A vegetable growers' cooperative packs small cabbages on its own lines and repairs its own machines. Sorting by hand costs it staff it can't find. It needs a six-axis arm with a hand that picks a head from its ring, swings it to a scale and brings it back. The same arm will carry heavier hands in other seasons.

The hall is wet and leafy. The arm is rinsed daily and must leave nothing for leaves to catch on. Its own fitters must be able to change hands without teaching positions again, and to renew any batteries without opening the sealed arm.

The maker is a machine builder with machining, grinding, sheet-metal, welding, printing and assembly shops. It has suppliers for castings, forgings, mouldings, extrusions, gears, heat treatment, coatings and electronics.

| Need | Target or limit |
|---|---|
| Volume | 400 a year |
| Payload, hand included | 7 kg, centred up to 100 mm ahead of the tool face |
| Reach, base axis to wrist centre | 911 mm |
| Crop | heads 55 to 75 mm, about 100 g; at most 15 N at each contact |
| Base turn | at least ±150° |
| Speed | first three axes 250°/s, last three 450°/s |
| Width | arm 300 mm; forearm 120 mm with everything rigid on it |
| Mass with hand | 36 kg |
| Protection | arm IP67; the hand may be open |
| Supply | 200 V three-phase, 1.2 kW; air at 0.5 MPa |
| Power loss | every axis holds its load; each can be released alone |
| Pedestal | four M10 on a 160 mm square |
| Tool face | ISO 9409-1-31.5-4-M5 |
| Works cost, without controller | 14,000 euros |

# The design

## Seven kilos at full stretch

I number the axes J1 (base) to J6 (tool). The links are 440 mm and √(420² + 35²) = 421 mm, and the shoulder stands 50 mm ahead of J1. That gives 911 mm. The tool face lies 80 mm beyond the wrist centre.

With the payload centred 100 mm ahead of that face:

- **J2:** 7 × 9.81 × 1.041 = 71 N m, plus about 70 N m for the links (estimate): 140 N m.
- **J3:** 7 × 9.81 × 0.601 = 41 N m, about 54 N m with the links (estimate).
- **J4 and J5:** 7 × 9.81 × 0.18 = 12.4 N m.
- **J1** lifts no weight. It swings 7 × 1.09² = 8.3 kg m² of payload and about 4 of links (estimate).
- **Tool face:** 7 kg speeded up at 2 g gives 7 × 29.4, say 210 N.

## Motors and cables want the same axis

Leaves rule out cables along the outside, so the harness runs through the joints. A motor on J2's axis blocks that way. I therefore hold the upper arm between two cheeks: the drive sits at one, and a hollow trunnion carries the harness through the other. The elbow repeats this.

| Choice | Taken | Alternative | Why it loses |
|---|---|---|---|
| J2 motor | frameless 800 W, built into the barrel | housed 400 W servo, as in the base | 140 N m at 250°/s is 140 × 4.36 = 611 W |
| Shoulder | two cheeks | one-sided joint | the coaxial motor leaves no way for the harness |
| J6 motor | in the forearm | in the nose, ahead of J5's reducer | the face moves from 80 to 28.5 + 55.5 + 24 + 11 = 119 mm; J5 then sees 15 N m, over its mean of 14 |
| J5 and J6 motors | built here, 55.5 mm long | housed servo as in the base, 110 mm long | with 23 mm for belt and cover, 133 mm is over the 120 limit |
| Links | sand castings | permanent moulds, or milling from solid | five large cored shapes at 400 a year don't repay moulds; milling wastes most of the block |

## Six drives

| Axis | Motor | Total ratio | Joint torque | Speed | Motor speed |
|---|---|---|---|---|---|
| J1 | 1.3 N m | 40/25 × 50 = 80 | 78 N m | 370°/s | 4,930 rpm |
| J2 | 2.6 N m | 80 | 166 N m | 310°/s | 4,130 rpm |
| J3 | 1.4 N m | 80 | 87 N m | 410°/s | 5,470 rpm |
| J4 | 0.42 N m | 34/26 × 50 = 65 | 16.6 N m | 550°/s | 5,990 rpm |
| J5 | 0.42 N m | 32/40 × 80 = 64 | 16.6 N m | 545°/s | 5,810 rpm |
| J6 | 0.42 N m | 28/40 × 50 = 35 | 9.4 N m | 1,000°/s | 5,830 rpm |

J1's 178 N m peak gives 178 / 12.3 = 14 rad/s², so it reaches 250°/s in 0.3 s.

Strain-wave reducers give 50:1 or 80:1 in one short stage. J1 and J4 have hollow ones for the harness. Crossed rollers carry each joint; J1's allow 580 N m of tilt against an estimated 380 N m. The gear sets are standard sizes, but their cases are made to my drawing, because stock cases don't fit the barrels and wrist.

## Shoulder and elbow barrels

J2's reducer, motor, brake and encoder stack to 45 + 80 = 125 mm. From the drive cheek to the trunnion bearing's boss there are 161 mm, so 36 mm remain for the harness to turn in.

No boring bar spans the turret's cheeks, so their seats may lie 0.1 mm off each other. J2's trunnion has 0.12 mm of play in its cheek, which is 0.06 to either side. The play at bearing and hub adds 0.05, but only if the hub's screws are tightened last; the model's order still has them first. The trunnion centres itself in its bearing and is then screwed fast.

## A wrist in a 46 mm fork

J5's reducer fills one side of the wrist. J6's drive comes in from the other side along J5's axis and turns the corner through mitre gears. Bending the wrist therefore also turns the tool, which the controller takes out. Belts run in both sides of the forearm, under covers.

## A hand that can't squeeze too hard

A 32 mm cylinder pulls π/4 × (32² − 12²) × 0.5 = 345 N. Three fingers share it through levers of 15.5 and 159 mm: 115 × 15.5 / 159 = 11 N each. A 4 mm stroke opens each finger by about 41 mm at the head's middle. Each finger cups the head to 42° past its middle, so weight doesn't rest on friction alone.

## Pieces and how they are made

| Family | Material | Process | What it asks of the shape |
|---|---|---|---|
| Base, links, wrist, covers | aluminium A356 | sand casting, machining, paint | draft 1.2°; walls about 4 to 5.5 mm in the links |
| Motor housings and shields | aluminium 6061-T6 | turning | stator and bearing seats on one axis |
| Fast shafts, wrist pulleys | 42CrMo4 | turning, grinding | stepped journals |
| Trunnions, bearing sleeve | stainless 420 | turning, hardening, grinding | ground bearing seats |
| Battery lid's nuts | stainless 303 | turning | a closed end, and a collar behind the panel |
| Hub caps, pressure rings | steel C45 | turning; laser cutting | they spread screw load over aluminium |
| Motor and closing plates | aluminium 5052-H32 | laser cutting | flat, stock thickness |
| Stem, fingers | stainless 304 | laser cutting; stem bent | bare metal near the crop |
| Liners, guide tubes | acetal | turning | smooth bores, no mould |
| Gaskets | nitrile | cut from sheet | 1 mm, squeezed to 0.8 |
| Tool flange; flange plate and hand adapter | stainless 303; aluminium 6061-T6 | turning; milling | true faces and dowel holes |

Reducers, frameless motor kits, J1's servo, brakes, encoders, bearings, seals, belts, mitre gears, valves and cylinder are bought.

## Harness and air

One harness runs from the base socket to the forearm. Free loops in the base and the forearm's root take up twist, and J2's own leads have one in the upper arm's waist. Three valves sit in the forearm. Only two hoses and one tool lead run outside, from under a hood through clips to a loop at the hand.

## Building and mending

Drives are built on the bench. The turret goes on the base, the upper arm between its cheeks, and the elbow, already carrying forearm and wrist, between the prongs. The harness is then drawn in, and the covers are closed on gaskets.

The battery box sits outside the connector panel under its own lid. The lid's four screws end in closed nuts, pressed into the panel from inside with retaining compound. Threads cut in the 4.76 mm panel itself would run right through it and stand open at each change. A flange plate stays on the arm, and the hand comes off it by four screws and returns to two dowels. Both air fittings stand over one of these screws, so they come out first.

J1's end stop is a soft stainless pin, 16 mm across. It absorbs an overrun by bending and is then replaced, which is cheaper than a cracked turret. By reckoning, the loaded arm at full speed bends it by 40°, and it would slip off at 57°; a pin must be bent on trial before release.

## Check against the brief

| Target | Verdict |
|---|---|
| 400 a year | not shown: 13 castings an arm make 5,200 a year, and the shops' hours for them are to be worked out; patterns and standard machining suit it, with no permanent moulds |
| 7 kg, 100 mm ahead | met on torque: J2 140 of 166 N m, J3 54 of 87, J4 and J5 12.4 of 16.6, and of the 14 that J5's reducer takes as a mean; reducer ratings to be confirmed by their maker |
| Reach | met, 911 mm |
| Crop | force met at rest, 11 N at the head's middle and 115 × 15.5 / 134 = 13 N if only the finger's tip bears; the closing fingers' blow is to be tested, as is the hold on 55 and 75 mm heads, since the cups are cut for 64 mm |
| Base turn | met, ±170° |
| Speed | met, lowest 310 and 545°/s |
| Width | met: arm 266 mm over the shoulder covers, forearm 105 mm over the hood |
| Mass | specified at 28.2 kg; the pieces as drawn add up to nearer 32 kg (estimate), still inside 36; to be weighed |
| IP67 | to be tested, through ports in the base; the hand is open |
| Nothing to catch leaves | missed at the hood, the clips, the loop of hoses at the hand and the bare stop pins of J1 and J3; all other lines run inside. The pins need smooth guards, which are still to be drawn. Before release, a closed, smooth channel no higher than the hood must replace hood and clips, with one smooth jacket round the three lines from there to the hand. J6 needs this loop to turn, so the cooperative must first accept it; whether the jacket still lets J6 make its full turn each way is to be tested |
| Supply | 200 V and 0.5 MPa met; motor ratings add up to 2.0 kW, so the cycle's draw against 1.2 kW is to be tested |
| Power loss | met while the belts hold (see below): the brakes of J2 and J3 hold 3.2 × 80 = 256 N m against 140 and 54, J5's 0.45 × 64 = 29 and J4's as much against 12.4; each has its own release circuit |
| Pedestal and tool face | met: four 11 mm holes on a 160 mm square; four M5 on a 31.5 mm circle, with a 20 mm recess |
| Hand change | met: two dowels 32 mm apart bring the hand back within 0.02 mm of play; its air fittings and switch lead come off first |
| Batteries | met; the panel stays on, and the lid's four screws end in closed nuts, so no thread stands open into the arm during the change |
| Works cost | not costed; sand castings, laser-cut plates and turned liners serve it, but parts and hours must be added up against 14,000 euros before release |

**Trade-offs I accept:**

- The special reducer cases tie the maker to one supplier.
- J5 and J6 may exceed their reducers' mean moments for a while, so the controller has still to be set to hold a cycle's mean to 14 and 9 N m.
- The bosses at the prongs' hubs are heavy for their feed, so the first casting is cut open there; if it is porous, the pattern needs a feeder or chill.

**One that stays open:** the brakes of J1 and J4 to J6 sit ahead of belts, as is usual in arms of this size, so a broken belt frees its axis, and arm or hand can strike a fitter. The manual must therefore demand a fence that keeps people out while the arm runs by itself, and a firm rest under the hand before a fitter works on either. The cooperative has yet to say whether it will put up the fence.

The model doesn't have the channel, the jacket and the stop pins' guards yet: it still has the hood, the clips and the three lines without a jacket. To be worked out are the joint between channel and jacket, and a run that leaves the service cover's screws free.

design.py (build123d, millimetres) builds the pieces and their assembly, and ends with product, the parts list, where each made piece names the folder of its shop programs. Part 1 of 5:

FILE: design.py
"""Six-axis clean-room arm, 911 reach and 7 kg payload, with a three-finger hand for cabbages."""

import math
from bisect import bisect
from collections import namedtuple
from functools import cache
from itertools import accumulate

from build123d import *


# Each link has its own frame: x forward, y along the bending axes, z up. Reducers lie on -y, cables on +y.
SHOULDER_AHEAD, SHOULDER_HEIGHT = 50, 330
ARM_LENGTH, ELBOW_OFFSET, FOREARM_LENGTH, WRIST_LENGTH = 440, 35, 420, 80
LEAN, FOLD, ROLL, BEND, TWIST = 5, 13, -3, 74, -5
HAND_CLOCKING = 90  # the hand's ports face the hoses in the middle of J6's travel
TRAVEL = {"J1": (-170, 170), "J2": (-100, 145), "J3": (-205, 70), "J4": (-190, 190), "J5": (-125, 125), "J6": (-360, 360)}

BASE = Rot(0, 0, -90)
ARM = BASE * Pos(SHOULDER_AHEAD, 0, SHOULDER_HEIGHT) * Rot(0, LEAN, 0)
ELBOW = ARM * Pos(0, 0, ARM_LENGTH) * Rot(0, FOLD, 0)
FOREARM = ELBOW * Pos(0, 0, ELBOW_OFFSET) * Rot(ROLL, 0, 0)
WRIST = FOREARM * Pos(FOREARM_LENGTH, 0, 0) * Rot(0, BEND, 0)
HAND = WRIST * Pos(WRIST_LENGTH, 0, 0) * Rot(0, 90, 0) * Rot(0, 0, TWIST + HAND_CLOCKING)

# Shop sizes
WALL, STOCK, DRAFT = 4.5, 2, 1.2  # cast wall, machining stock and draft
LEAD_IN, PLAY, TIGHT = 0.5, 0.04, 0.01  # chamfer at a seat's mouth; what comes off a spigot; a bearing's interference
SMALL_TIGHT, LARGE_TIGHT, PIN_TIGHT, SHRINK = 0.008, 0.02, 0.02, 0.08  # interference of a 6 k5 journal, a 52 N7 seat, a dowel, and a wrist motor's stator in its warmed housing
SLIP = 0.02  # the play of a bearing's second ring, which is pushed in by hand and floats or is bonded
CAST_GAP, END_GAP = 1.5, 1  # a raw cheek stands back from its machined pad, and a barrel's end from that pad
DRAW = 0.3  # a hub stands past its shaft's end, so that the washer clamps it
GASKET, SQUEEZED = 1, 0.8  # a gasket free, and under its cover
GROOVE = {1: (0.75, 1.3), 1.5: (1.15, 2), 2: (1.5, 2.7)}  # an O-ring's cord: the depth it is squeezed to, and its groove's width
PITCH = {2: 0.4, 2.5: 0.45, 3: 0.5, 4: 0.7, 5: 0.8, 6: 1, 8: 1.25, 10: 1.5}
CLEARANCE = {2: 2.4, 2.5: 2.9, 3: 3.4, 4: 4.5, 5: 5.5, 6: 6.6, 10: 11}
CAP_HEAD = {2: (3.8, 1.5), 2.5: (4.5, 2), 3: (5.5, 2.5), 4: (7, 3), 5: (8.5, 4), 6: (10, 5)}  # ISO 4762: head, key
BUTTON_HEAD = {3: (5.7, 2), 4: (7.6, 2.5), 6: (10.5, 4)}  # ISO 7380: head, key

# Strain-wave units, along z from the hub's face. Cup types have a nose, hat types none.
# No stock unit fits the 65 wrist, its 51 nose or the barrels, so the reducers' maker builds gear sets of his standard sizes into cases drawn for this arm
# A bolt circle is (diameter, count, thread); the O-ring on the pilot is (cord, z); roller is the diameter of the crossed rollers
Unit = namedtuple("Unit", "size ratio teeth_d hub_d hub_end roller hub_bolts nose_d flange_d flange_from flange_to case_bolts pilot_d length shaft_d bore o_ring")
# The whole arm stands on the rollers of J1, which allow 580 N m of tilt; J2 at its peak puts 380 on them
J1_UNIT = Unit(32, 50, 81, 111, 34.5, 9, (100, 16, 5), 0, 142, 9, 36, (132, 12, 5), 118, 43, 45, 36, (2, 39.5))
J2_UNIT = Unit(32, 80, 81, 84, 18, 6, (52, 12, 6), 108, 132, 13, 20, (121, 12, 5), 108, 45, 10, 0, (2, 24))
J3_UNIT = Unit(25, 80, 63, 68, 18, 4, J2_UNIT.hub_bolts, 86, 104, 13, 20, (96, 8, 4), 86, 37, 10, 0, (2, 24))
J4_UNIT = Unit(17, 50, 43, 60, 23, 3.5, (51, 6, 4), 0, 80, 5, 24, (72, 8, 3), 62, 29, 25, 19, (1, 27))
J5_UNIT = Unit(14, 80, 35, 41, 10, 2.2, (32, 10, 3), 0, 56, 4.7, 10.5, (50, 10, 2.5), 43, 14, 6, 0, (1, 12.3))
J6_UNIT = Unit(14, 50, 35, 35, 11.5, 3, (14, 4, 3), 40, 50, 7, 20, (45, 6, 2.5), 40, 24, 6, 0, (1, 22.2))
J1_HUB_CLOCKING, J1_CASE_CLOCKING = (180 / bolts[1] for bolts in (J1_UNIT.hub_bolts, J1_UNIT.case_bolts))  # the screws straddle the motor's shaft and the turret's low front
J5_HEADS_SUNK = 1.5  # the case screws of J5 lie behind its lip seal
PRESSURE_RING = (10, 2.66)  # width and thickness of the steel rings that spread the load of J1's and J4's hub screws
HUB_RECESS_D, HUB_RECESS_DEPTH, J1_SPIGOT, J4_SPIGOT = 40, 3, 70, 38
HUB_O_RING, J5_HUB_O_RING = (62, 1.5), (37, 1)  # round the hub bolts of J2 and J3, and of J5; grease holds them in their grooves
HUB_DOWELS, HUB_DOWEL_LENGTH, HUB_DOWEL_CLOCKING = (14, 2, 4), 8, 45  # they drive the tool flange
HUB_SLOT, HUB_SLOT_DEPTH, HUB_SLOT_LEAD_IN = (5, HUB_DOWELS[2] + SLIP), 5, 0.3  # the flange is centred by its recess, so J6's hub takes the dowels in radial slots
SEAT_D, SEAT_WALL, PAD_D, TRUNNION_BOLTS = 70, 9, 65, (52, 4, 4)  # the four cheeks of shoulder and elbow are alike
TRUNNION_RELIEF = (42, 2)  # the mouth of a trunnion's seat
TRUNNION_BOSS = 19  # from a cheek's pad to the end of the bearing's boss inside the barrel
# Both barrels, the prongs and the wrist's fork and barrel are bored in line. No boring bar spans the turret's cheeks, which may lie 0.1 off each other:
# J2's trunnion floats by 0.12 in its seat and fits, centres itself in its bearing, and is then screwed fast
J2_TRUNNION_SEAT = 40.1
PAD_RAMP, JACKING_THREADS, TRUNNION_O_RING = 45, (52, 2, 4), (1.5, -4.5)  # a pad's rim leads the link into its fork; two screws draw a trunnion out

# Bearings and lip seals: bore, outside, width
TRUNNION_BEARING, TRUNNION_SEAL, TRUNNION_SUNK = (40, 52, 7), (40, 55, 5), 7  # 6808; its seal; the depth of its shoulder under the barrel's end
SNAP_RING, SNAP_GAP = (2.3, 1.5), 15  # the SB 52 bore ring that shuts the 6808 in: width and thickness; its gap in degrees
SNAP_GROOVE, SNAP_LAND = (53.5, 1.6), 1.9  # its groove's diameter and width
ROTOR_BEARING, ROTOR_SEAL = (12, 21, 5), (12, 19, 4)  # 6801
PULLEY_BEARING, TAIL_BEARING, PINION_BEARING, SLEEVE_BEARING = (6, 15, 5), (5, 11, 3), (6, 19, 6), (20, 27, 4)  # 696, 618/5, 626, 6704
GEAR_BEARING = (8, 16, 4)  # 618/8: it floats right behind J6's pinion, which passes through its seat, and the 626 locates the shaft
J1_SEAL, J4_SEAL, J5_SEAL, SLEEVE_SEAL = (142, 152, 5), (80, 88, 5), (41, 57, 3), (20, 26, 3)
J5_INPUT_SEAL, J6_INPUT_SEAL = (10, PULLEY_BEARING[1], 3), (8, 12, 3)  # on the two fast shafts, between the wrist's grease and its dry belts
J2_SEAL, J3_SEAL = ((unit.nose_d, unit.flange_d + 1, 5) for unit in (J2_UNIT, J3_UNIT))  # they shut the barrels over the case screws

# Stops: J2 and J3 meet rubber one or two degrees past their travel
STOP_PIN, BUMPER, BUMPER_STUD = (8, 24), (15, 6), (5, 6)  # diameter and length
# J1 has a soft stainless pin that hangs from the turret, meets a lug on the base one degree past the travel, and takes an overrun by bending; a bent one is replaced.
# It yields at 340 N m, which is 13 kN at the lug: the loaded arm's 235 J at full speed bend it by 40 degrees while J1 runs on by 12, and it would slip off at 57
J1_STOP_PIN, J1_STOP_SUNK, J1_STOP_R, J1_STOP_ROOT, J1_STOP_ANGLE = (16, 70), 33, 91, 208, -115
J1_STOP_BOSS = (40, 48)  # width and height of the block that holds the pin
J1_LUG, J1_LUG_Z, J1_LUG_HOLLOW = [(97, (40, 17)), (74, (50, 43))], 161, 18  # radius, height and width of its tip and its root; its middle; the hollow that the pin meets
MARK_D, MARK_DEPTH, MARK_INSET = 3, 1.5, 4  # zero marks: two dimples face each other across each joint when it stands at 0

# Base. Rows of a loft: station, low edge, high edge, half thickness, fullness (2 round, 6 nearly square).
FOOT, FOOT_THICK, FOOT_CORNER, FOOT_PITCH = 190, 18, 14, 160
BASE_TOP, DECK_UNDER, DECK_TOP, POT_D = 185, 152, 160, J1_UNIT.flange_d + 2  # the J1 unit stands on a deck, in a pot sunk into the column
BASE_ROWS = [(4, -80, 80, 76, 4.5), (140, -79, 79, 75, 4.5), (174, -80, 80, 80, 2), (BASE_TOP + STOCK, -80, 80, 80, 2)]
BOX_BACK, BOX_HALF, BOX_TOP, BOX_CORNER = -122, 60, 168, 10  # the connector box behind the column
PANEL_HEIGHT, PANEL, PANEL_WINDOW = 92, (112, 146), (88, 122)
FLOOR_CENTRE, FLOOR, FLOOR_WINDOW, FLOOR_RECESS = -20, (174, 136), (152, 114), 7
J1_POSTS, POST_BOSS = [(-66, 44), (-66, -44)], 18
HARNESS_POST_AT, HARNESS_POST, HARNESS_ARM = (47, 44), (10, 80, 7), (-28, -25)  # its place; across flats, length and stud; from there to the clamp's screw

VENT_FACE, VENTS = 76, [(146, 40), (146, -40)]  # two plugged leak-test ports

# Turret: a bowl with two cheeks
TURRET_FOOT, SADDLE, SADDLE_HALF = BASE_TOP + 1, 246, 73
SHOULDER_R, SHOULDER_HALF, CHEEK_FACE = 72, 90, 101
TURRET_ROWS = [(TURRET_FOOT - STOCK, -80, 80, 80, 2), (197, -80, 82, 83, 2), (220, -73, 98, 106, 2.6), (246, -56, 114, 120, 3),
               (290, -40, 132, 142, 3.5), (330, -40, 142, 160, 3.5), (410, -40, 142, 160, 3.5)]
TURRET_FLANK = [(-34, 262), (-90, 215), (-90, 180), (100, 180), (116, 244)]
SADDLE_FLOOR = [(-110, SADDLE), (37, SADDLE), (88, BASE_TOP), (140, BASE_TOP)]  # falls away in front for the arm's full swing
SADDLE_RIBS = [(-110, 256), (76, 256), (116, 195), (140, 195)]
SADDLE_ROUND, RIB_ROUND = 25, 4.5
FRONT_BUMPER, REAR_BUMPER = (TRAVEL["J2"][1] + 2, 80), (TRAVEL["J2"][0] - 2, 35)  # the arm's lean when it meets them, and their distance from the middle
ARM_BACK = (48.5, 88)  # where the arm's back meets the rear bumpers: behind its axis and above the shoulder
CABLE_WAY_X, CABLE_WAY_WIDTH = 20, 30  # from the bowl out under the cover
CABLE_WAY = [(62, 223), (88, 223), (99.5, 236), (120, 236), (120, 267), (101, 267), (95.5, 261), (95.5, 255), (93, 252), (83, 252), (74, 240), (62, 240)]

CLAMP_REACH, CLAMP_HEIGHT, CLAMP_LOOP, GUIDE_LOOP = 19, 13, (25, 14.5), (28, 17)  # a harness clamp, from its screw; its tie; the wider loop of a guide

# Covers: rows of (height, head radius, distance to the tail's centre, tail radius), screws (along, across),
# and oblong recesses: the screw, the way along the rim, and the share of the run that lies behind the screw
Cover = namedtuple("Cover", "rows rim wall screws thread seat oblongs", defaults=[()])
SHOULDER_COVER = Cover([(0, 71, 80, 32), (8, 69, 79, 30), (18, 63, 73, 27), (26, 54, 55, 24), (31, 44, 30, 22)], 9, 3.5,
                       [(-66, 0), (-33, 57), (-33, -57), (33, 57), (33, -57), (94, 24), (94, -24)], 4, 5.5, [(1, 22, 0), (2, -22, 0)])
PRONG_COVER = Cover([(0, 56, 112, 29), (8, 54.5, 112, 27.5), (14, 51, 112, 24), (18, 45, 112, 18)], 9, 3.6,
                    [(-51, 0), (-30, 41), (-30, -41), (25, 46), (25, -46), (118, 24), (118, -24)], 4, 5.5, [(0, 90, 0.5), (3, -14, 0.5), (4, 14, 0.5)])
FOREARM_COVER = Cover([(0, 31.5, 237, 32), (3.6, 31.2, 237, 31.7), (6, 30.6, 237, 31.1), (8.2, 29.5, 237, 30)], 7, 3.2,
                      [(-28, 0), (265.5, 0), *((x, z) for x in (13, 71, 134, 177, 214) for z in (28, -28))], 3, 6.2)
BELT_RECESS, BELT_RECESS_HALF = 172, 22.5  # in a forearm cover, from the wrist's axis back; 2.3 of metal parts it from the screws' spot faces
SPOT_FACE = {3: 7, 4: 10}  # for a cover's screws
SHOULDER_COVER_SLANT, OBLONG_WIDTH, OBLONG_RUN = 19, 11.1, 18

# Upper arm: a barrel, a waist and two prongs
BARREL_END, BARREL_WAIST_R = SHOULDER_HALF - END_GAP, 65
BARREL_PROFILE = [(BARREL_WAIST_R, 46), (68.5, 60), (SHOULDER_R, 80)]  # radius, distance from the middle
ARM_ROWS = [(0, -70, 70, 58, 4), (45, -73, 73, 55, 3.6), (75, -68, 68, 51, 4), (160, -64, 64, 44, 4.5), (230, -65, 65, 42, 4.5),
            (268, -70, 70, 39, 4), (303, -86, 86, 34, 4), (335, -92, 92, 31, 4), (385, -92, 92, 31, 4)]
ARM_BLEND = [(52, -87, 87, 43, 3), (72, -78, 78, 42, 3), (86, -70, 70, 41, 3), (112, -64.5, 64.5, 38, 3)]  # the waist's sides flare into the barrel
# In front a flat facet leads from the waist onto the barrel, and under it lies a low rectangular pad: their outline (x, z), and each station's distance from the middle and drop
ARM_FRONT, ARM_FRONT_ROWS = [(30, 80), (46, 80), (62.3, 18), (62, -9), (65.5, -14), (59, -31), (53, -33), (30, -33)], [(-53, 8), (-44, 0), (44, 0), (53, 8)]
ELBOW_R, ELBOW_HALF, PRONG_FACE, PRONG_FLOOR = 57, 66, 82, 73
CROTCH = [(0, 286), (34, 303), (56, 336), (ELBOW_HALF + CAST_GAP, 362)]
SCOOP_R, SCOOP_TILT, SCOOP_TIP = 50, 19, 312
ARM_LUG = (92, 85, 9, 3)  # height, face, radius and round of the two lugs that meet the front bumpers
STOP_LUG = (75, 56, 7)  # distance under the elbow, inner end and radius; the buffer meets it just past J3's forward limit
STOP_EAR = (132.7, 74.3, (16, 10.2), 22)  # the ear for the pin that it meets backwards: its angle from the top, its middle, its end face and its length
ARM_LID_BACK, ARM_LID, ARM_WINDOW = -67, (96, 56), (76, 36)  # behind the barrel, over the J2 motor's plugs

# Elbow housing
ELBOW_END, NECK_END, NECK_WALL, J4_FACE = ELBOW_HALF - END_GAP, 89, 66, 72
ELBOW_ROWS = [(-78, 8, 30, 16, 2.5), (-75, -8, 44, 32, 3), (-63, -24, 64, 44, 3.5), (-38, -40, 85, 51, 4), (-10, -50, 96, 54, 4.5),
              (20, -48, 96, 54, 4.5), (44, -32, 95, 53, 4), (62, -17, 88, 50, 2.6), (74, -13, 83, 48, 2), (NECK_END + STOCK, -13, 83, 48, 2)]
HATCH_SLOPE, HATCH_DISTANCE, HATCH_SEAT = 35, 61, 5.5  # the rear cover's joint face
HATCH_SCREWS = [(-24, 37), (-24, -37), (44, 43), (44, -43)]
ELBOW_PAD, ELBOW_PAD_PITCH = (31, (44, 52), 98), (24, 36)  # centre, size and top of the equipment pad; its plugged holes
ELBOW_PLUG = (29, 48.2, 80)  # one more in the flank
PAD_PITCH = 24
BUFFER_Y, BUFFER_SEAT, BUFFER, BUFFER_CORNER, BUFFER_HOLE, BUFFER_PITCH = 58, 64, (35, 14, 12), 3, 6, 10  # 90 Shore A
BUFFER_PAD = (26, 11)  # the lug passes over it, so that only the rubber is struck
J4_PLATE_FACE, J4_BOSSES = 45, [(-2, 30), (-2, -30)]

# Forearm
ROOT, FORK_R, FORK_HALF, FORK_BACK, FOREARM_SIDE, CHEEK_FLOOR, BELT_FLOOR = NECK_END + 1, 33, 23, 364, 33, 30, 27.5
FOREARM_ROWS = [(ROOT - STOCK, -47, 47, 47, 2), (112, -47, 47, 47, 2), (142, -41, 41, 43, 3), (178, -36.5, 36.5, 41, 5),
                (300, -35.5, 35.5, 41, 6), (365, -33, 33, 41, 7), (FOREARM_LENGTH, -32.6, 32.6, 41, 8)]
FOREARM_PAD = (240, 34, 37)  # centre, width and top of the equipment pad
FOREARM_PLUGS = (316, 24)  # station and pitch of two plugged holes
ROOT_WALL = 10  # it takes J4's case screws
FORK_CORNER = 8.5  # the long end mill's radius
MOTOR_POCKET, VALVE_POCKET, POCKET_CORNER = (70, 49), (32, 49), 6
MOTOR_SEAT, MOTOR_LUGS = 19, (58, 22)  # the screws that lock a belt's tension stand between its runs, where a straight driver reaches them
VALVE_X, VALVE_PITCH, LUG, LUG_ROOT = 196, 38, 10, 40  # the valve bank's place and screws; a lug's broad side, and where it ends in the wall
LUG_THICK = 8  # its narrow side is twice the wall that feeds it

# Wrist housing
WRIST_R, WRIST_HALF, NOSE_R, NOSE_END = 32.5, FORK_HALF - 0.5, 25.5, 49
J6_FACE = NOSE_END + J6_UNIT.flange_to
SLEEVE_FLOOR, PINION_SEAT, PINION_END, SLEEVE_SCREW_Y, GEAR_ROOM = 9, 33, 54, 11.5, 17
NOSE_PLUG = 25  # from the wrist's axis to the second grease plug
CROSS_BEARINGS, SLEEVE_O_RING = (15, 22), (1, 20.8)  # where the two bearings of J6's cross shaft begin, and the O-ring round their sleeve
J5_BEARING, J5_TAIL, J5_NOSE = FORK_HALF - 2, FORK_HALF - J5_UNIT.length, 0.8  # where the two bearings of J5's input begin; the cam's nose that bears on the second
PINION_FRONT, RETAINER_END = PINION_SEAT + PINION_BEARING[2], J6_FACE - J6_UNIT.length - 0.1

# The belted servo motors, with brake and absolute encoder, along -z from the flange
Servo = namedtuple("Servo", "side pilot_d shaft_d shaft bolts stator brake encoder_d encoder")
BASE_SERVO, SERVO_PILOT = Servo(60, 50, 14, 30, (70, 4, 5), 62, 30, 52, 18), 2.5  # bought whole
PLUG, PLUG_PITCH, PLUG_END = 7, 20, -22  # its two sockets
# No housed servo with a brake fits across the forearm, so those of J4 to J6 are built here round a frameless motor, like those of J2 and J3
WRIST_SERVO = Servo(46, 26, 8, 17, (36, 4, 3), 35.5, 12, 26, 9)
WRIST_STATOR, WRIST_ROTOR = (24, 42, -30, -6), (12, 23.2, -28.5, -7.5)  # bore, outside, from and to
WRIST_FLANGE, WRIST_SHIELD_BOLTS = (57, -32, -25), (51, 4, 2.5)  # the housing's square rear flange: across its corners, from and to
DRIVE_END_BEARING, WRIST_BEARINGS, WRIST_WASHER = (8, 19, 6), (-4.5, -34), (12, 14.8, 0.5)  # 698; where it and the rear 696 begin; the wave washer behind that, as fitted
WRIST_BRAKE_D, WRIST_BRAKE_BOLTS, WRIST_BRAKE_SEAT, WRIST_DISC = 45, (36, 3, 2.5), 8, (25, 3)  # its screws' seat lies so far behind the end shield; its disc's diameter and thickness
WRIST_ENCODER_BOLTS, WRIST_ENCODER_SEAT, WRIST_ENCODER_DISC = (20, 2, 2), 6.5, (5, 14, 5)  # likewise; its disc's bore, diameter and length
WRIST_POST, WRIST_POWER_SOCKET, WRIST_ENCODER_SOCKET = 5, (17, -40), (16, -50.5)  # the sockets' diameter, and radius and z of each; both look along -x
WRIST_BRAKE_FACE, WRIST_ENCODER_FACE = -WRIST_SERVO.stator, 1 - WRIST_SERVO.stator - WRIST_SERVO.brake  # the encoder is centred in a recess of the brake
J1_MOTOR_FACE, THICK_PLATE, PLATE, THIN_PLATE = 118, 4.76, 3.04, 1.9

# The built-in motors of J2 and J3, along z from their faces on the reducers
# shrink is the stator's interference, which still grips when the aluminium housing has run hot
Motor = namedtuple("Motor", "stator_d shrink bore stack d pilot ties")
J2_MOTOR, J3_MOTOR = Motor(85, 0.12, 53, 36, 106, 88, (97, 4, 4)), Motor(70, 0.1, 42, 20, 85, 68, (78, 4, 3))
MOTORS = (J2_MOTOR, J3_MOTOR)
FRONT_BEARING, ROTOR_FROM, ROTOR_BORE, END_TURNS, SHIELD_GAP, SHIELD_THICK, PILOT_DEPTH = 2, 12, 20, 4, 2.5, 4.5, 3
PRELOAD_WASHER = (17, 20.8, 0.5)  # behind the floating rear bearing: bore, outside and height as fitted
SPIGOT_O_RING = (1, -1.5)  # cord and z
SHAFT_END, SHAFT_SHOULDER, SHAFT_FLAT = -16, -4, 4

# Their brake and encoder, along z from the end shield. The brake's steel counter plate is its spigot, and the encoder is sunk in its back
BRAKE_D, BRAKE_BACK, COUNTER_PLATE, ENCODER_D, ENCODER_FACE, ENCODER_BACK, ENCODER_DISC = 70, 12, (40, 2), 36, 11, 21, (22, 12, 18)
BRAKE_BOLTS, ENCODER_BOLTS = (50, 3, 3), (29, 2, 2.5)
POWER_SOCKET, BRAKE_SOCKET, ENCODER_SOCKET = (30, 6, 212), (39, 7, 234), (22, 17, 222)  # radius, z and angle; all three look outward
BRAKE_CLAMP = (24, 150)  # radius and angle at which J2's leads are tied to its brake

# Belts and gears. A pulley's groove: belt pitch, pitch line over the tips, depth, width, belt's back
HTD5, HTD3 = (5, 0.57, 2.2, 3.3, 1.7), (3, 0.38, 1.3, 1.9, 1.2)
# A stage: its belt, and the teeth of both pulleys. Only the motor's has two flanges, so that the belt slides onto the other as the motor goes in
Stage = namedtuple("Stage", "kind length width motor_teeth teeth")
J1_STAGE, J4_STAGE, J5_STAGE, J6_STAGE = Stage(HTD5, 285, 9, 25, 40), Stage(HTD3, 153, 6, 26, 34), Stage(HTD3, 447, 6, 40, 32), Stage(HTD3, 297, 6, 40, 28)
J1_BELT_Z, J1_HUB_END, J1_SET_SCREW, J1_FLAT, J1_PULLEY_SCREW = 133.5, 154, 149, 22, 10.5
J4_BELT_X, J4_HUB_END, J4_SET_SCREW, J4_FLAT = 51.5, 66, 62.5, 12
WRIST_BELT_Y = 30.8
MITRE_MODULE, MITRE_TEETH, MITRE_BACK, MITRE_HUB, MITRE_SET_SCREW, SHAFT_TIP, SMALL_FLAT = 0.7, 20, CROSS_BEARINGS[0], 12, 11.5, 8.5, 2.5
MOTOR_SET_SCREW, J1_TUBE_BOLTS, J4_TUBE_BOLTS = 6.5, (66, 4, 3), (40, 4, 3)

# Tool flange: ISO 9409-1-31.5-4-M5
FLANGE_D, FLANGE_RECESS, FLANGE_BOLTS, DOWEL_D = 40, 20, (31.5, 4, 5), 5

# Hand, along z from the flange
ADAPTER_PLATE, ADAPTER_SHIFT, ADAPTER_BLOCK = (76, 56, 14), -7, (44, 42, 44)
FLANGE_PLATE, FLANGE_SCREW_SEAT = 10, 4  # the plate stays on the flange; the hand comes off it whole, by four screws beside the block
HAND_SCREWS, HAND_DOWELS = [(x, y) for x in (25, -39) for y in (22, -22)], [(16, 0), (-16, 0)]
STEM_SHEET, STEM_BACK, STEM_FROM, STEM_TO, STEM_FRONT = 1.52, -24, 26, 159, (10, 5)
STEM_SCREWS = [(-12, 35), (3, 35), (0, 145), (0, 154)]  # x, z
CYLINDER_D, CYLINDER_END, ROD_D = 37, 102, 12
PORT_R, PORT_ANGLE, CYLINDER_PORTS = 26, -42, (72, 52, 62)  # the z of both air ports and of the reed switch's plug
THROTTLE_STUD, THROTTLE_HEIGHT, THROTTLE_REACH = (5, 4), 6.5, 14  # the speed controller in each air port: its stud, and its mouth over and beside the port
LINE_LOOPS = [(40, 48, 45), (32, 51, 51), (36, 58, 57)]  # angle and radius at which each line passes the flange, and its loop's distance from the axis
LOOP_START, LOOP = (14, 88), (55, 75, 8)  # the loops that let J6 turn: y and z of their start; their length, and their sag below and rise above the port
FINGER_PIVOT_R, FINGER_PIVOT_Z, KNOB_R, KNOB_D, PIN_D, PIN_LENGTH, FINGER_SLOT = 24, 169, 8.5, 5.7, 4, 24, 5.1
KNOB_NECK = 2  # half its width
FINGER_ANGLES, GRIP_STROKE = (-60, 60, 180), 4
CABBAGE_D, CABBAGE_Z = 64, 328
FINGER_INSIDE = [(19, 173), (31, 226), (31, 292)]  # radius, z
FINGER_OUTSIDE = [(35, 342), (38.5, 326), (40, 292), (50, 228), (30, 164), (19, 164)]
FINGER_CUP = (14, 42)  # how many degrees it reaches over and under the cabbage's middle

# Hood over the tool lines, on the forearm's +y cover; stations are measured back from the wrist
HOOD_SHEET, HOOD_HEIGHT, HOOD_HALF, HOOD_NECK, HOOD_FOOT = 2.66, 20, 18, 14, 31
HOOD_BOX, HOOD_WINGS, WING_ANGLE, WING_WIDTHS = (188, 240), (243, 315), 45, (20, 34)
HOOD_SCREWS = [(x, z) for x in (197, 231) for z in (27, -27)]
AIR_PORTS, SIGNAL_PORT, LINE_HEIGHT, INNER_HEIGHT = [(214, 7.5), (214, -7.5)], (230, 0), 9, 6  # each air port has an elbow on either side of the cover
AIR_STUD, SIGNAL_STUD = 4, 10
CLIPS, CLIP_REACH, CLIP_FOOT, CLIP_BORE = [(150, -27), (0, -27)], 13, 1.6, 14

# Connector panel, in its own plane
SOCKET_AT, SOCKET_CUTOUT, SOCKET_FLANGE, SOCKET_PITCH = (0, -36), (56, 30), (76, 42), (66, 32)
BATTERY_AT, BATTERY_BOX, BATTERY_PITCH, BATTERY_LEAD = (-9, 24), (68, 64, 17), (60, 54), (-9, 0)
HOLDER_SCREWS, HOLDER_SEAT = [(30, 0), (-30, 0)], 5  # the holder's own screws, sunk under the lid
BOARD_AT, BOARD, BOARD_PITCH, BOARD_SPACER = (-9, 32), (50, 36, 1.6), (42, 28), 6
BOARD_IN, BOARD_OUT = (0, -11), (0, 11)
AIR_INLET_AT, AIR_OUTLET_AT, EARTH_AT = (35, 46), (35, 25), (35, 6)
CELL_D, CELL_LENGTH, CELL_BAY = 14.3, 50.3, 14.6  # IEC LR6
BATTERY_BAY, HOLDER_LEAD = (CELL_LENGTH + 0.3, 4 * CELL_BAY), (0, BATTERY_LEAD[1] - BATTERY_AT[1])
MANIFOLD, VALVE = (31, 48, 8), (10, 24, 33)

# Turned pieces: where they start on z, then (diameter, up to z) outside and inside. Except for the outsides of flange and finger hub
Turned = namedtuple("Turned", "start outer inner", defaults=[()])
HUB_CAP = Turned(0.3 - SEAT_WALL - HUB_RECESS_DEPTH, [(HUB_RECESS_D - PLAY, 0), (SEAT_D - 2, 4)], [(24, 4)])
TRUNNION = Turned(-24, [(TRUNNION_BEARING[0] - SLIP, 0), (62, 4)], [(32, 4)])
TRUNNION_LINER = Turned(TRUNNION.start, [(TRUNNION.inner[0][0] + 0.08, 4), (37, 5.5)], [(29, 5.5)])
MOTOR_POST = Turned(J1_MOTOR_FACE + THICK_PLATE, [(16, DECK_UNDER)], [(CLEARANCE[6], DECK_UNDER)])
LID_NUT = Turned(-3, [(7, 0), (5, THICK_PLATE - 0.2)])  # takes a screw of the battery lid, and is closed behind; pressed into the panel from inside, with retaining compound
J1_TUBE = Turned(-80, [(35 - PLAY, 0), (74, 3)], [(31, 3)])
J4_TUBE = Turned(-55, [(18 - PLAY, 0), (48, 3)], [(16, 3)])
BELL_ROUND = 3  # the harness bends over this radius, at both ends of J4's tube
BELL_MOUTH = Turned(J4_TUBE.start - BELL_ROUND, [(24, J4_TUBE.start + 4)], [(J4_TUBE.inner[0][0], J4_TUBE.start), (J4_TUBE.outer[0][0] - 0.08, J4_TUBE.start + 4)])
SLEEVE = Turned(SLEEVE_FLOOR, [(SLEEVE_BEARING[0] - SLIP, CHEEK_FLOOR - SLEEVE_BEARING[2]), (SLEEVE_BEARING[0] + TIGHT, CHEEK_FLOOR)],
                [(PULLEY_BEARING[1] + SLIP, CROSS_BEARINGS[1] + PULLEY_BEARING[2]), (J6_INPUT_SEAL[1], CHEEK_FLOOR)])
PINION_SHAFT = Turned(SHAFT_TIP, [(6 - PLAY / 2, MITRE_BACK), (GEAR_BEARING[0] + SMALL_TIGHT, MITRE_BACK + GEAR_BEARING[2]), (9.5, PINION_SEAT),
                                  (PINION_BEARING[0] + SMALL_TIGHT, PINION_FRONT), (6 - PLAY / 2, PINION_END)])
RETAINER = Turned(PINION_FRONT, [(J6_UNIT.pilot_d - 0.2, RETAINER_END)], [(16, RETAINER_END)])  # shuts the pinion's locating bearing in behind the J6 reducer
TOOL_FLANGE = Turned(J6_FACE - 2 - WRIST_LENGTH, [(FLANGE_D - PLAY / 2, 0)], [(J6_UNIT.hub_d + SLIP, J6_FACE - WRIST_LENGTH), (7, -6), (FLANGE_RECESS, 0)])
CENTRING_RING = Turned(-2.5, [(FLANGE_RECESS - PLAY, 4)], [(14, 4)])
FINGER_HUB = Turned(140, [(44, 160), (62, 176)], [(ROD_D + 0.8, 158), (25, 176)])
SPOOL = Turned(FINGER_PIVOT_Z - 6, [(22, FINGER_PIVOT_Z + 6)], [(CLEARANCE[4], FINGER_PIVOT_Z + 6)])
SPOOL_GROOVE = (9, 6)  # core diameter, width
WRIST_STATOR_SEAT, WRIST_WASHER_Z = WRIST_STATOR[1] - SHRINK, WRIST_BEARINGS[1] - WRIST_WASHER[2]
WRIST_MOTOR_HOUSING = Turned(WRIST_FLANGE[1], [WRIST_FLANGE[::2], (WRIST_SERVO.side, 0), (WRIST_SERVO.pilot_d, SERVO_PILOT)],
                             [(WRIST_STATOR_SEAT, WRIST_STATOR[3]), (DRIVE_END_BEARING[1] + SLIP, WRIST_BEARINGS[0] + DRIVE_END_BEARING[2]), (16, SERVO_PILOT)])
WRIST_END_SHIELD = Turned(WRIST_BRAKE_FACE - 1, [(20 - SLIP, WRIST_BRAKE_FACE), WRIST_FLANGE[:2], (WRIST_STATOR_SEAT - SLIP, WRIST_STATOR[2] - 0.5), (20, WRIST_BEARINGS[1] + PULLEY_BEARING[2])],
                          [(WRIST_WASHER[0], WRIST_WASHER_Z), (PULLEY_BEARING[1] + SLIP, WRIST_BEARINGS[1] + PULLEY_BEARING[2])])
WRIST_SHAFT = Turned(WRIST_ENCODER_FACE - 1 - WRIST_ENCODER_DISC[2], [
    (WRIST_ENCODER_DISC[0] - SLIP, WRIST_ENCODER_FACE - 1), (PULLEY_BEARING[0] - PLAY, WRIST_WASHER_Z), (PULLEY_BEARING[0] + SMALL_TIGHT, WRIST_BEARINGS[1] + PULLEY_BEARING[2]),
    (8.5, WRIST_ROTOR[2]), (WRIST_ROTOR[0] + PIN_TIGHT, WRIST_ROTOR[3]), (15, WRIST_ROTOR[3] + 2), (11, WRIST_BEARINGS[0]),
    (DRIVE_END_BEARING[0] + SMALL_TIGHT, SERVO_PILOT), (WRIST_SERVO.shaft_d - SLIP, WRIST_SERVO.shaft)])


def tip_d(kind, teeth):
    return teeth * kind[0] / math.pi - 2 * kind[1]


def toothed_step(stage, belt_from, past=0.6):
    """A driven pulley's toothed step, which ends just past its belt."""
    return tip_d(stage.kind, stage.teeth), belt_from + stage.width + past


J1_PULLEY = Turned(J1_BELT_Z - 1, [toothed_step(J1_STAGE, J1_BELT_Z), (66, J1_HUB_END)], [(J1_UNIT.shaft_d, J1_HUB_END)])
J4_PULLEY = Turned(J4_BELT_X - 0.6, [toothed_step(J4_STAGE, J4_BELT_X, 1.8), (35, J4_HUB_END)], [(J4_UNIT.shaft_d, J4_HUB_END)])
J5_PULLEY = Turned(J5_TAIL + DRAW, [(TAIL_BEARING[0] - SLIP / 2, J5_TAIL + TAIL_BEARING[2] + J5_NOSE + DRAW), (PULLEY_BEARING[0] - SLIP / 2, J5_BEARING + PULLEY_BEARING[2]),
                                    (8, J5_BEARING + PULLEY_BEARING[2] + 0.4), (J5_INPUT_SEAL[0], WRIST_BELT_Y - 0.3), toothed_step(J5_STAGE, WRIST_BELT_Y)])
WRIST_PULLEY = Turned(SHAFT_TIP, [(6 - PLAY / 2, MITRE_BACK), (PULLEY_BEARING[0] + SMALL_TIGHT, CROSS_BEARINGS[1] + PULLEY_BEARING[2]),
                                  (J6_INPUT_SEAL[0], WRIST_BELT_Y - 0.3), toothed_step(J6_STAGE, WRIST_BELT_Y)])


def stations(motor):
    """Where a built-in motor's rotor ends, its rear bearing begins, its housing ends and its brake begins."""
    rotor_to = ROTOR_FROM + motor.stack
    shield = rotor_to + END_TURNS + SHIELD_GAP
    return rotor_to, shield - PRELOAD_WASHER[2] - ROTOR_BEARING[2], shield, shield + SHIELD_THICK


def housing_steps(motor):
    shield = stations(motor)[2]
    return Turned(-PILOT_DEPTH, [(motor.pilot - SLIP, 0), (motor.d, shield)],
                  [(ROTOR_SEAL[1], 1), (17, FRONT_BEARING), (ROTOR_BEARING[1] + SLIP, FRONT_BEARING + ROTOR_BEARING[2]),
                   (motor.stator_d - 4, ROTOR_FROM - END_TURNS), (motor.stator_d - motor.shrink, shield)])


def shield_steps(motor):
    _, bearing, shield, brake = stations(motor)
    return Turned(bearing, [(28, shield - 2), (motor.stator_d - motor.shrink - SLIP, shield), (motor.d, brake)],
                  [(ROTOR_BEARING[1] + SLIP, shield), (17, brake - COUNTER_PLATE[1]), (COUNTER_PLATE[0], brake)])


def shaft_steps(motor):
    rotor_to, bearing, shield, brake = stations(motor)
    journal = ROTOR_BEARING[0] + TIGHT
    return Turned(SHAFT_END, [(10 - SLIP, SHAFT_SHOULDER), (journal, FRONT_BEARING + ROTOR_BEARING[2]), (14.5, ROTOR_FROM - 2), (24, ROTOR_FROM), (ROTOR_BORE + 0.03, rotor_to),
                              (14.5, bearing), (journal, shield + 1), (10 - PLAY, brake + ENCODER_DISC[1]), (6 - SLIP, brake + ENCODER_DISC[2])])


# ---------------------------------------------------------------- faces, and the holes in them


def level(z, way=1, x=0):
    """A level face that looks up (1) or down (-1)."""
    return Plane((x, 0, z), (1, 0, 0), (0, 0, way))


def side(y, x=0, z=0, way=0):
    """A face across the bending axis through x, z. It looks outward, unless a way is given."""
    return Plane((x, y, z), (1, 0, 0), (0, way or math.copysign(1, y), 0))


def end(x, way=1, z=0):
    """A face that looks forward (1) or back (-1); its own x is the link's z."""
    return Plane((x, 0, z), (0, 0, 1), (way, 0, 0))


def radial(radius, z, angle=0):
    """A face on the side of a round piece."""
    return Plane(Rot(0, 0, angle) * end(radius, 1, z).location)


def shoulder(y, way=0):
    return side(y, SHOULDER_AHEAD, SHOULDER_HEIGHT, way)


def prong(y, way=0):
    return side(y, 0, ARM_LENGTH, way)


def cheek(y, way=0):
    return side(y, FOREARM_LENGTH, 0, way)


def toward(face, x_dir):
    return Plane(face.origin, x_dir, face.z_dir)


SIDES = (1, -1)
UPRIGHT = Plane((0, 0, 0), (0, 0, 1), (0, 1, 0))  # parting of base and turret
ARM_PARTING = end(0)
SLANT = math.radians(SHOULDER_COVER_SLANT)
SHOULDER_LANDS = [toward(shoulder(s * CHEEK_FACE), (-math.sin(SLANT), 0, -math.cos(SLANT))) for s in SIDES]
PRONG_LANDS = [toward(prong(s * PRONG_FACE), (0, 0, -1)) for s in SIDES]
FOREARM_LANDS = [toward(cheek(s * FOREARM_SIDE), (-1, 0, 0)) for s in SIDES]
HATCH = Plane(Rot(0, HATCH_SLOPE, 0) * end(-HATCH_DISTANCE, -1).location)
PANEL_FACE = Plane((BOX_BACK, 0, PANEL_HEIGHT), (0, -1, 0), (-1, 0, 0))
FLOOR_FACE = level(FLOOR_RECESS, -1, FLOOR_CENTRE)


def belt_centres(stage):
    """The distance between a stage's pulleys that its belt gives."""
    free = stage.length - stage.kind[0] * (stage.motor_teeth + stage.teeth) / 2
    step = stage.kind[0] * (stage.motor_teeth - stage.teeth) / math.tau
    return (free + math.sqrt(free ** 2 - 8 * step ** 2)) / 4


def bumper_seats(lean, y, ahead, height):
    """The two faces on the turret whose bumpers meet this place of the upper arm when it leans so far."""
    arm = Pos(SHOULDER_AHEAD, 0, SHOULDER_HEIGHT) * Rot(0, lean, 0)
    way = math.copysign(1, ahead)
    return [Plane(arm * Pos(0, s * y, 0) * end(ahead + way * BUMPER[1], -way, height).location) for s in SIDES]


J5_SEAT = side(-MOTOR_SEAT, FOREARM_LENGTH - belt_centres(J5_STAGE))
J6_SEAT = side(MOTOR_SEAT, FOREARM_LENGTH - belt_centres(J6_STAGE))
J1_MOTOR_X, J4_CENTRES = -belt_centres(J1_STAGE), belt_centres(J4_STAGE)
VALVE_SEAT = side(-MOTOR_SEAT, VALVE_X)
J4_SEAT = end(J4_PLATE_FACE, -1, ELBOW_OFFSET + J4_CENTRES)
HARNESS_ARM_FACE = Plane((*HARNESS_POST_AT, DECK_UNDER - HARNESS_POST[1] - THICK_PLATE))
# The harness is clamped in the turret, guided in the prong, and clamped in base, elbow and forearm; turret, upper arm, elbow and forearm each have an earth screw
CLAMP_FACES = [side(CHEEK_FACE, CABLE_WAY_X + CLAMP_REACH, 278), side(PRONG_FLOOR + 1, CLAMP_REACH, 356),
               Plane(HARNESS_ARM_FACE.from_local_coords(HARNESS_ARM), (1, 0, 0), (0, 0, -1)), Plane(HATCH.location * Pos(0, -35.5, -6) * Rot(0, 0, -90))]
TURRET_EARTH, ARM_EARTH = side(CHEEK_FACE, 56, 284), side(PRONG_FLOOR + 5, -22, 388)
ELBOW_EARTH, FOREARM_EARTH = Plane(HATCH.location * Pos(15, -36, -8)), side(-6, 184, 19, 1)
FOREARM_CLIP_SEAT, FOREARM_CLIP_SCREW = side(-6, 170, 0, 1), (0, 9)
BUMPER_SEATS = bumper_seats(*FRONT_BUMPER, ARM_LUG[2], ARM_LUG[0]) + bumper_seats(*REAR_BUMPER, -ARM_BACK[0], ARM_BACK[1])
EAR_AT = Vector(0, 0, STOP_LUG[0]).rotate(Axis.Y, -STOP_EAR[0]) + Vector(0, 0, ARM_LENGTH)
J1_STOP_AT, J1_STOP_TIP = Vector(J1_STOP_R, 0, J1_STOP_ROOT).rotate(Axis.Z, J1_STOP_ANGLE), J1_STOP_ROOT + J1_STOP_SUNK - J1_STOP_PIN[1]
J1_STOP_FACE, J3_STOP_FACE = Plane(J1_STOP_AT, (1, 0, 0), (0, 0, -1)), side(STOP_LUG[1] + STOP_PIN[1], EAR_AT.X, EAR_AT.Z)
ARM_LID_FACE = toward(end(ARM_LID_BACK, -1), (0, 1, 0))
ELBOW_TOP, FOREARM_TOP = (level(top, 1, centre) for centre, _, top in (ELBOW_PAD, FOREARM_PAD))
ELBOW_PLUG_FACE = Plane(ELBOW_PLUG, (1, 0, 0), (0, 1, 0))
BUFFER_FACE = Plane((BUFFER_SEAT, BUFFER_Y, 0), (0, 0, 1), (1, 0, 0))

# Holes go into a face: "drill", "tap", "ream", a "mark" that keeps its drill's point, a milled "pocket" or "groove", or a bored "seat" with a lead-in.
# A "spot" face is cleared for its depth above the face, and a "back" one likewise, through the bore beside it.
Holes = namedtuple("Holes", "kind face d depth points", defaults=[((0, 0),)])


def ring(bolts, start=0):
    d, count, _ = bolts
    return [(d / 2 * math.cos(a), d / 2 * math.sin(a)) for a in (math.radians(start + 360 * k / count) for k in range(count))]


def corners(length, width):
    return [(x * length / 2, y * width / 2) for x, y in ((1, 1), (-1, 1), (-1, -1), (1, -1))]


def tapped(face, bolts, depth, start=0):
    return Holes("tap", face, bolts[2], depth, ring(bolts, start))


def drilled(face, bolts, depth, start=0):
    return Holes("drill", face, CLEARANCE[bolts[2]], depth, ring(bolts, start))


def mark(at, way):
    """A zero mark at this place of a skin that looks this way."""
    return Holes("mark", Plane(Plane(at, z_dir=way).location * Pos(0, 0, 1) * Rot(0, 0, 90)), MARK_D, MARK_DEPTH + 1)


def unit_seat(unit, mouth, hub, pilot, thread, room="pocket", start=0):
    """What takes a reducer's case: room for its flange, a pilot bore and a ring of threads. hub is the face that the hub bears on."""
    floor = hub.offset(-unit.flange_to)
    sunk = (mouth.origin - floor.origin).length
    return [*([Holes(room, mouth, unit.flange_d + 1, sunk)] if sunk else []), Holes("seat", floor, unit.pilot_d, pilot), tapped(floor, unit.case_bolts, thread, start)]


def bearing_seat(mouth):
    """A lip seal, a shoulder, the ball bearing that runs on a trunnion, and its snap ring. The bearing's seat opens inward, so that it is bored in one set-up with the reducer's."""
    _, d, width = TRUNNION_BEARING
    length = width + SNAP_GROOVE[1] + SNAP_LAND
    inner = Plane(mouth.offset(-TRUNNION_SUNK - length).origin, mouth.x_dir, -mouth.z_dir)
    return [Holes("seat", mouth, *TRUNNION_SEAL[1:]), Holes("pocket", mouth.offset(-TRUNNION_SEAL[2]), d - 4, TRUNNION_SUNK - TRUNNION_SEAL[2] + 1),
            Holes("pocket", inner.offset(STOCK + 1), d + 3, STOCK + 1), Holes("seat", inner, d - LARGE_TIGHT, length), Holes("groove", inner.offset(-SNAP_LAND), *SNAP_GROOVE)]

def fork_holes(face, half, land, cover, lands, trunnion_seat=HUB_RECESS_D):
    """Both cheeks of a fork: the hub cap sits in the driven one, the trunnion in the other."""
    seat, (_, relief) = half + SEAT_WALL, TRUNNION_RELIEF
    return [Holes("seat", face(-seat), HUB_RECESS_D, SEAT_WALL + STOCK + 1),
            Holes("seat", face(seat), *TRUNNION_RELIEF), Holes("seat", face(seat - relief), trunnion_seat, SEAT_WALL + STOCK + 1 - relief),
            *(holes for s, rim in zip(SIDES, lands) for holes in (
                Holes("pocket", face(s * land), SEAT_D, land - seat), Holes("back", face(s * half, -s), SEAT_D, STOCK + 1), Holes("tap", rim, cover.thread, 7, cover.screws))),
            tapped(face(seat), TRUNNION_BOLTS, SEAT_WALL + 2, 45), drilled(face(-seat), J2_UNIT.hub_bolts, SEAT_WALL + 3)]


# The faces that the reducers' hubs bear on; each looks away from its reducer.
J1_HUB, J2_HUB, J3_HUB = level(DECK_TOP, -1), side(-SHOULDER_HALF), side(-ELBOW_HALF)
J4_HUB, J5_HUB, J6_HUB = end(J4_FACE, -1), toward(side(-FORK_HALF), (0, 0, 1)), end(J6_FACE)

PANEL_SCREWS = corners(PANEL[0] - 12, PANEL[1] - 12) + corners(PANEL[0] - 12, 44)
FLOOR_SCREWS = corners(FLOOR[0] - 48, FLOOR[1] - 11) + corners(42, FLOOR[1] - 11) + corners(FLOOR[0] - 11, 44)
ARM_LID_SCREWS = corners(ARM_LID[0] - 10, ARM_LID[1] - 10) + corners(30, ARM_LID[1] - 10)
FOOT_SEATS = Holes("spot", level(FOOT_THICK - 3.5), 22, 4, corners(FOOT_PITCH, FOOT_PITCH))
FLOOR_THREADS = Holes("tap", FLOOR_FACE, 4, 7.2, FLOOR_SCREWS)  # flat-bottomed, like those of the shoulder covers, so that the cast skin behind them stays shut
HARNESS_POST_SEAT = Plane((*HARNESS_POST_AT, DECK_UNDER), (1, 0, 0), (0, 0, -1))
POST_THREADS = [Holes("tap", level(DECK_UNDER, -1), 6, 12.6, J1_POSTS), Holes("tap", HARNESS_POST_SEAT, 6, DECK_TOP - DECK_UNDER + 2.2)]
J1_SWING = TRAVEL["J1"][1] + 1 - math.degrees((J1_LUG_HOLLOW - J1_STOP_PIN[0]) / 2 / J1_STOP_R)
J1_LUG_HOLLOWS = [ring((2 * J1_STOP_R, 1, 0), J1_STOP_ANGLE + s * (J1_SWING - lead))[0] for s in SIDES for lead in (0, 4)]
BASE_HOLES = [
    Holes("pocket", level(BASE_TOP), POT_D, BASE_TOP - DECK_TOP),
    Holes("seat", level(BASE_TOP), J1_SEAL[1], J1_SEAL[2]),
    Holes("seat", level(DECK_TOP), J1_SPIGOT, DECK_TOP - DECK_UNDER + STOCK + 1),
    drilled(level(DECK_TOP), J1_UNIT.hub_bolts, DECK_TOP - DECK_UNDER + STOCK + 1, J1_HUB_CLOCKING),
    Holes("back", level(DECK_UNDER, -1), J1_UNIT.hub_bolts[0] + PRESSURE_RING[0] + 1, STOCK + 1),
    Holes("drill", level(0, -1), CLEARANCE[10], FOOT_THICK, corners(FOOT_PITCH, FOOT_PITCH)),  # M10 foot bolts
    Holes("spot", level(DECK_UNDER, -1), POST_BOSS + 2, STOCK + 1, J1_POSTS),
    Holes("spot", HARNESS_POST_SEAT, 17, STOCK + 1),
    FLOOR_THREADS,
    Holes("tap", PANEL_FACE, 4, 7.6, PANEL_SCREWS),
    Holes("spot", level(J1_STOP_TIP - 1), J1_LUG_HOLLOW, BASE_TOP - J1_STOP_TIP + 1, J1_LUG_HOLLOWS),
    Holes("spot", end(VENT_FACE), 13, 5, VENTS),
    Holes("tap", end(VENT_FACE), 6, 12, VENTS),
]
TURRET_HOLES = [*unit_seat(J1_UNIT, level(TURRET_FOOT, -1), J1_HUB, 9, 9.2, start=J1_CASE_CLOCKING),
                Holes("spot", J1_STOP_FACE, J1_STOP_PIN[0] + 2, J1_STOP_ROOT - TURRET_FOOT), Holes("ream", J1_STOP_FACE, J1_STOP_PIN[0] - PIN_TIGHT, J1_STOP_SUNK),
                *fork_holes(shoulder, SHOULDER_HALF, CHEEK_FACE, SHOULDER_COVER, SHOULDER_LANDS, J2_TRUNNION_SEAT),
                Holes("tap", CLAMP_FACES[0], 3, 5.5), Holes("tap", TURRET_EARTH, 4, 6.1)]
BARREL_HOLES = [*unit_seat(J2_UNIT, side(-BARREL_END), J2_HUB, 17, 10, "seat"), *bearing_seat(side(BARREL_END)), Holes("tap", ARM_LID_FACE, 3, 5, ARM_LID_SCREWS)]
PRONG_HOLES = [*fork_holes(prong, ELBOW_HALF, PRONG_FACE, PRONG_COVER, PRONG_LANDS),
               Holes("spot", J3_STOP_FACE, 12, STOCK + 1), Holes("ream", J3_STOP_FACE, STOP_PIN[0] - PIN_TIGHT, 13),
               *(Holes("spot", face, 12, STOCK + 1) for face in (CLAMP_FACES[1], ARM_EARTH)), Holes("tap", CLAMP_FACES[1], 3, 5.2), Holes("tap", ARM_EARTH, 4, 6.1)]
ELBOW_HOLES = [
    *unit_seat(J3_UNIT, side(-ELBOW_END), J3_HUB, 16, 10, "seat"), *bearing_seat(side(ELBOW_END)),
    Holes("pocket", end(NECK_END, 1, ELBOW_OFFSET), J4_UNIT.flange_d + 2, NECK_END - J4_FACE),
    Holes("seat", end(NECK_END, 1, ELBOW_OFFSET), J4_SEAL[1], J4_SEAL[2]),
    Holes("seat", end(J4_FACE, 1, ELBOW_OFFSET), J4_SPIGOT, J4_FACE - NECK_WALL + STOCK + 1),
    drilled(end(J4_FACE, 1, ELBOW_OFFSET), J4_UNIT.hub_bolts, J4_FACE - NECK_WALL + STOCK + 1, 30),
    Holes("back", end(NECK_WALL, -1, ELBOW_OFFSET), J4_UNIT.hub_bolts[0] + PRESSURE_RING[0] + 1, STOCK + 1),
    Holes("spot", J4_SEAT, 11.5, STOCK + 1, J4_BOSSES),
    Holes("tap", ELBOW_TOP, 4, 10, corners(*ELBOW_PAD_PITCH)), Holes("tap", ELBOW_PLUG_FACE.offset(2), 4, 9),
]
BUFFER_SCREWS = [(s * BUFFER_PITCH / 2, 0) for s in SIDES]
ELBOW_SPOTS = [Holes("spot", face, 13, 5) for face in (CLAMP_FACES[3], ELBOW_EARTH)]
ELBOW_THREADS = [Holes("tap", J4_SEAT, 4, 10, J4_BOSSES), Holes("tap", BUFFER_FACE, 4, 7.2, BUFFER_SCREWS), Holes("tap", HATCH, 4, 7, HATCH_SCREWS),
                 Holes("tap", CLAMP_FACES[3], 3, 5.5), Holes("tap", ELBOW_EARTH, 4, 6.1)]
BUMPER_THREADS = [Holes("tap", seat, BUMPER_STUD[0], BUMPER_STUD[1] + 1.5) for seat in BUMPER_SEATS]
FOREARM_THREADS = [Holes("tap", FOREARM_EARTH, 4, 6.1), Holes("tap", FOREARM_CLIP_SEAT, 3, 5.2, [FOREARM_CLIP_SCREW])]
J5_CHEEK = toward(cheek(-CHEEK_FLOOR), (0, 0, 1))
VALVE_LUGS = [(0, s * VALVE_PITCH / 2) for s in SIDES]
FOREARM_PLUG_FACE = level(FOREARM_ROWS[4][2] - 0.5, 1, FOREARM_PLUGS[0])
FOREARM_PLUG_POINTS = [(0, s * FOREARM_PLUGS[1] / 2) for s in SIDES]
FOREARM_HOLES = [
    *unit_seat(J4_UNIT, end(ROOT, -1), J4_HUB, ROOT_WALL + 1, 7),
    *(Holes("pocket", cheek(s * FOREARM_SIDE), 44, FOREARM_SIDE - CHEEK_FLOOR) for s in SIDES),
    Holes("seat", J5_CHEEK, PULLEY_BEARING[1] - TIGHT, 10),
    Holes("spot", J5_CHEEK.offset(-2), 6.5, 2, ring(J5_UNIT.hub_bolts)),
    drilled(J5_CHEEK, J5_UNIT.hub_bolts, 10),
    Holes("seat", cheek(CHEEK_FLOOR), SLEEVE_BEARING[1] + SLIP, SLEEVE_BEARING[2]),
    Holes("seat", cheek(CHEEK_FLOOR - SLEEVE_BEARING[2]), SLEEVE_SEAL[1], SLEEVE_SEAL[2] + STOCK + 1),
    Holes("spot", FOREARM_EARTH, 10, STOCK + 1), Holes("spot", FOREARM_CLIP_SEAT, 10, STOCK + 1, [FOREARM_CLIP_SCREW]),
    *(Holes("tap", land, FOREARM_COVER.thread, 5.8, FOREARM_COVER.screws) for land in FOREARM_LANDS),
    *(Holes("tap", seat, 3, 6, corners(*MOTOR_LUGS)) for seat in (J5_SEAT, J6_SEAT)),
    Holes("tap", VALVE_SEAT, 3, 6, VALVE_LUGS),
    Holes("tap", FOREARM_TOP, 4, 8, corners(PAD_PITCH, PAD_PITCH)),
    Holes("tap", FOREARM_PLUG_FACE.offset(1), 4, 8, FOREARM_PLUG_POINTS),
]
SLEEVE_SCREW_FACE = Plane((0, SLEEVE_SCREW_Y, WRIST_R + 0.5))
# The mitre gears get 2 cm3 of grease, a third of their room, by the first plug; the second lets the air out, and is shut once the wrist has run warm
GREASE_FACES = [level(WRIST_R - 1.2), level(NOSE_R - 0.5, 1, NOSE_PLUG)]
PINION_MOUTH = PINION_FRONT - 0.2
GEAR_BEARING_SEAT = Holes("seat", end(PINION_SEAT), GEAR_BEARING[1] + SLIP, PINION_SEAT - MITRE_BACK + 1)
WRIST_HOLES = [
    *unit_seat(J5_UNIT, side(-WRIST_HALF), J5_HUB, J5_UNIT.length - J5_UNIT.flange_to + 0.15, 6.4, "seat"),
    Holes("seat", side(WRIST_HALF), SLEEVE_BEARING[0], WRIST_HALF - SLEEVE_FLOOR),
    Holes("drill", side(WRIST_HALF), GEAR_ROOM, WRIST_HALF + 10),
    *unit_seat(J6_UNIT, end(NOSE_END), J6_HUB, NOSE_END - PINION_MOUTH, 7.7),
    Holes("seat", end(PINION_MOUTH), PINION_BEARING[1] + SLIP, PINION_MOUTH - PINION_SEAT), GEAR_BEARING_SEAT,
    Holes("drill", end(NOSE_END), GEAR_ROOM - 1.5, NOSE_END),
    Holes("tap", SLEEVE_SCREW_FACE, 4, WRIST_R - SLEEVE_BEARING[0] / 2 + 2.5),
    *(holes for face in GREASE_FACES for holes in (Holes("spot", face, 9, 2), Holes("tap", face, 4, 10), Holes("drill", face, 3.3, face.origin.Z - GEAR_ROOM / 2 + 1.2))),
]

AHEAD, UP, ASLANT = Vector(1, 0, 0), Vector(0, 0, 1), Vector(1, 0, 1).normalized()
BASE_MARKS = [mark((BASE_ROWS[-1][2], 0, BASE_TOP - MARK_INSET), AHEAD)]
TURRET_MARKS = [mark((TURRET_ROWS[0][2], 0, TURRET_FOOT + MARK_D), AHEAD), mark((SHOULDER_AHEAD + SHOULDER_R, SHOULDER_HALF + CAST_GAP + MARK_INSET, SHOULDER_HEIGHT), AHEAD)]
ARM_MARKS = [mark((SHOULDER_R, BARREL_END - MARK_INSET, 0), AHEAD), mark(ASLANT * ELBOW_R + (0, ELBOW_HALF + CAST_GAP + MARK_INSET, ARM_LENGTH), ASLANT)]
ELBOW_MARKS = [mark(ASLANT * ELBOW_R + (0, ELBOW_END - MARK_INSET, 0), ASLANT), mark((NECK_END - MARK_INSET, 0, ELBOW_ROWS[-1][2]), UP)]
FOREARM_MARKS = [mark((ROOT + MARK_INSET, 0, FOREARM_ROWS[0][2]), UP), mark((FOREARM_LENGTH, FORK_HALF + MARK_INSET, FORK_R), UP)]
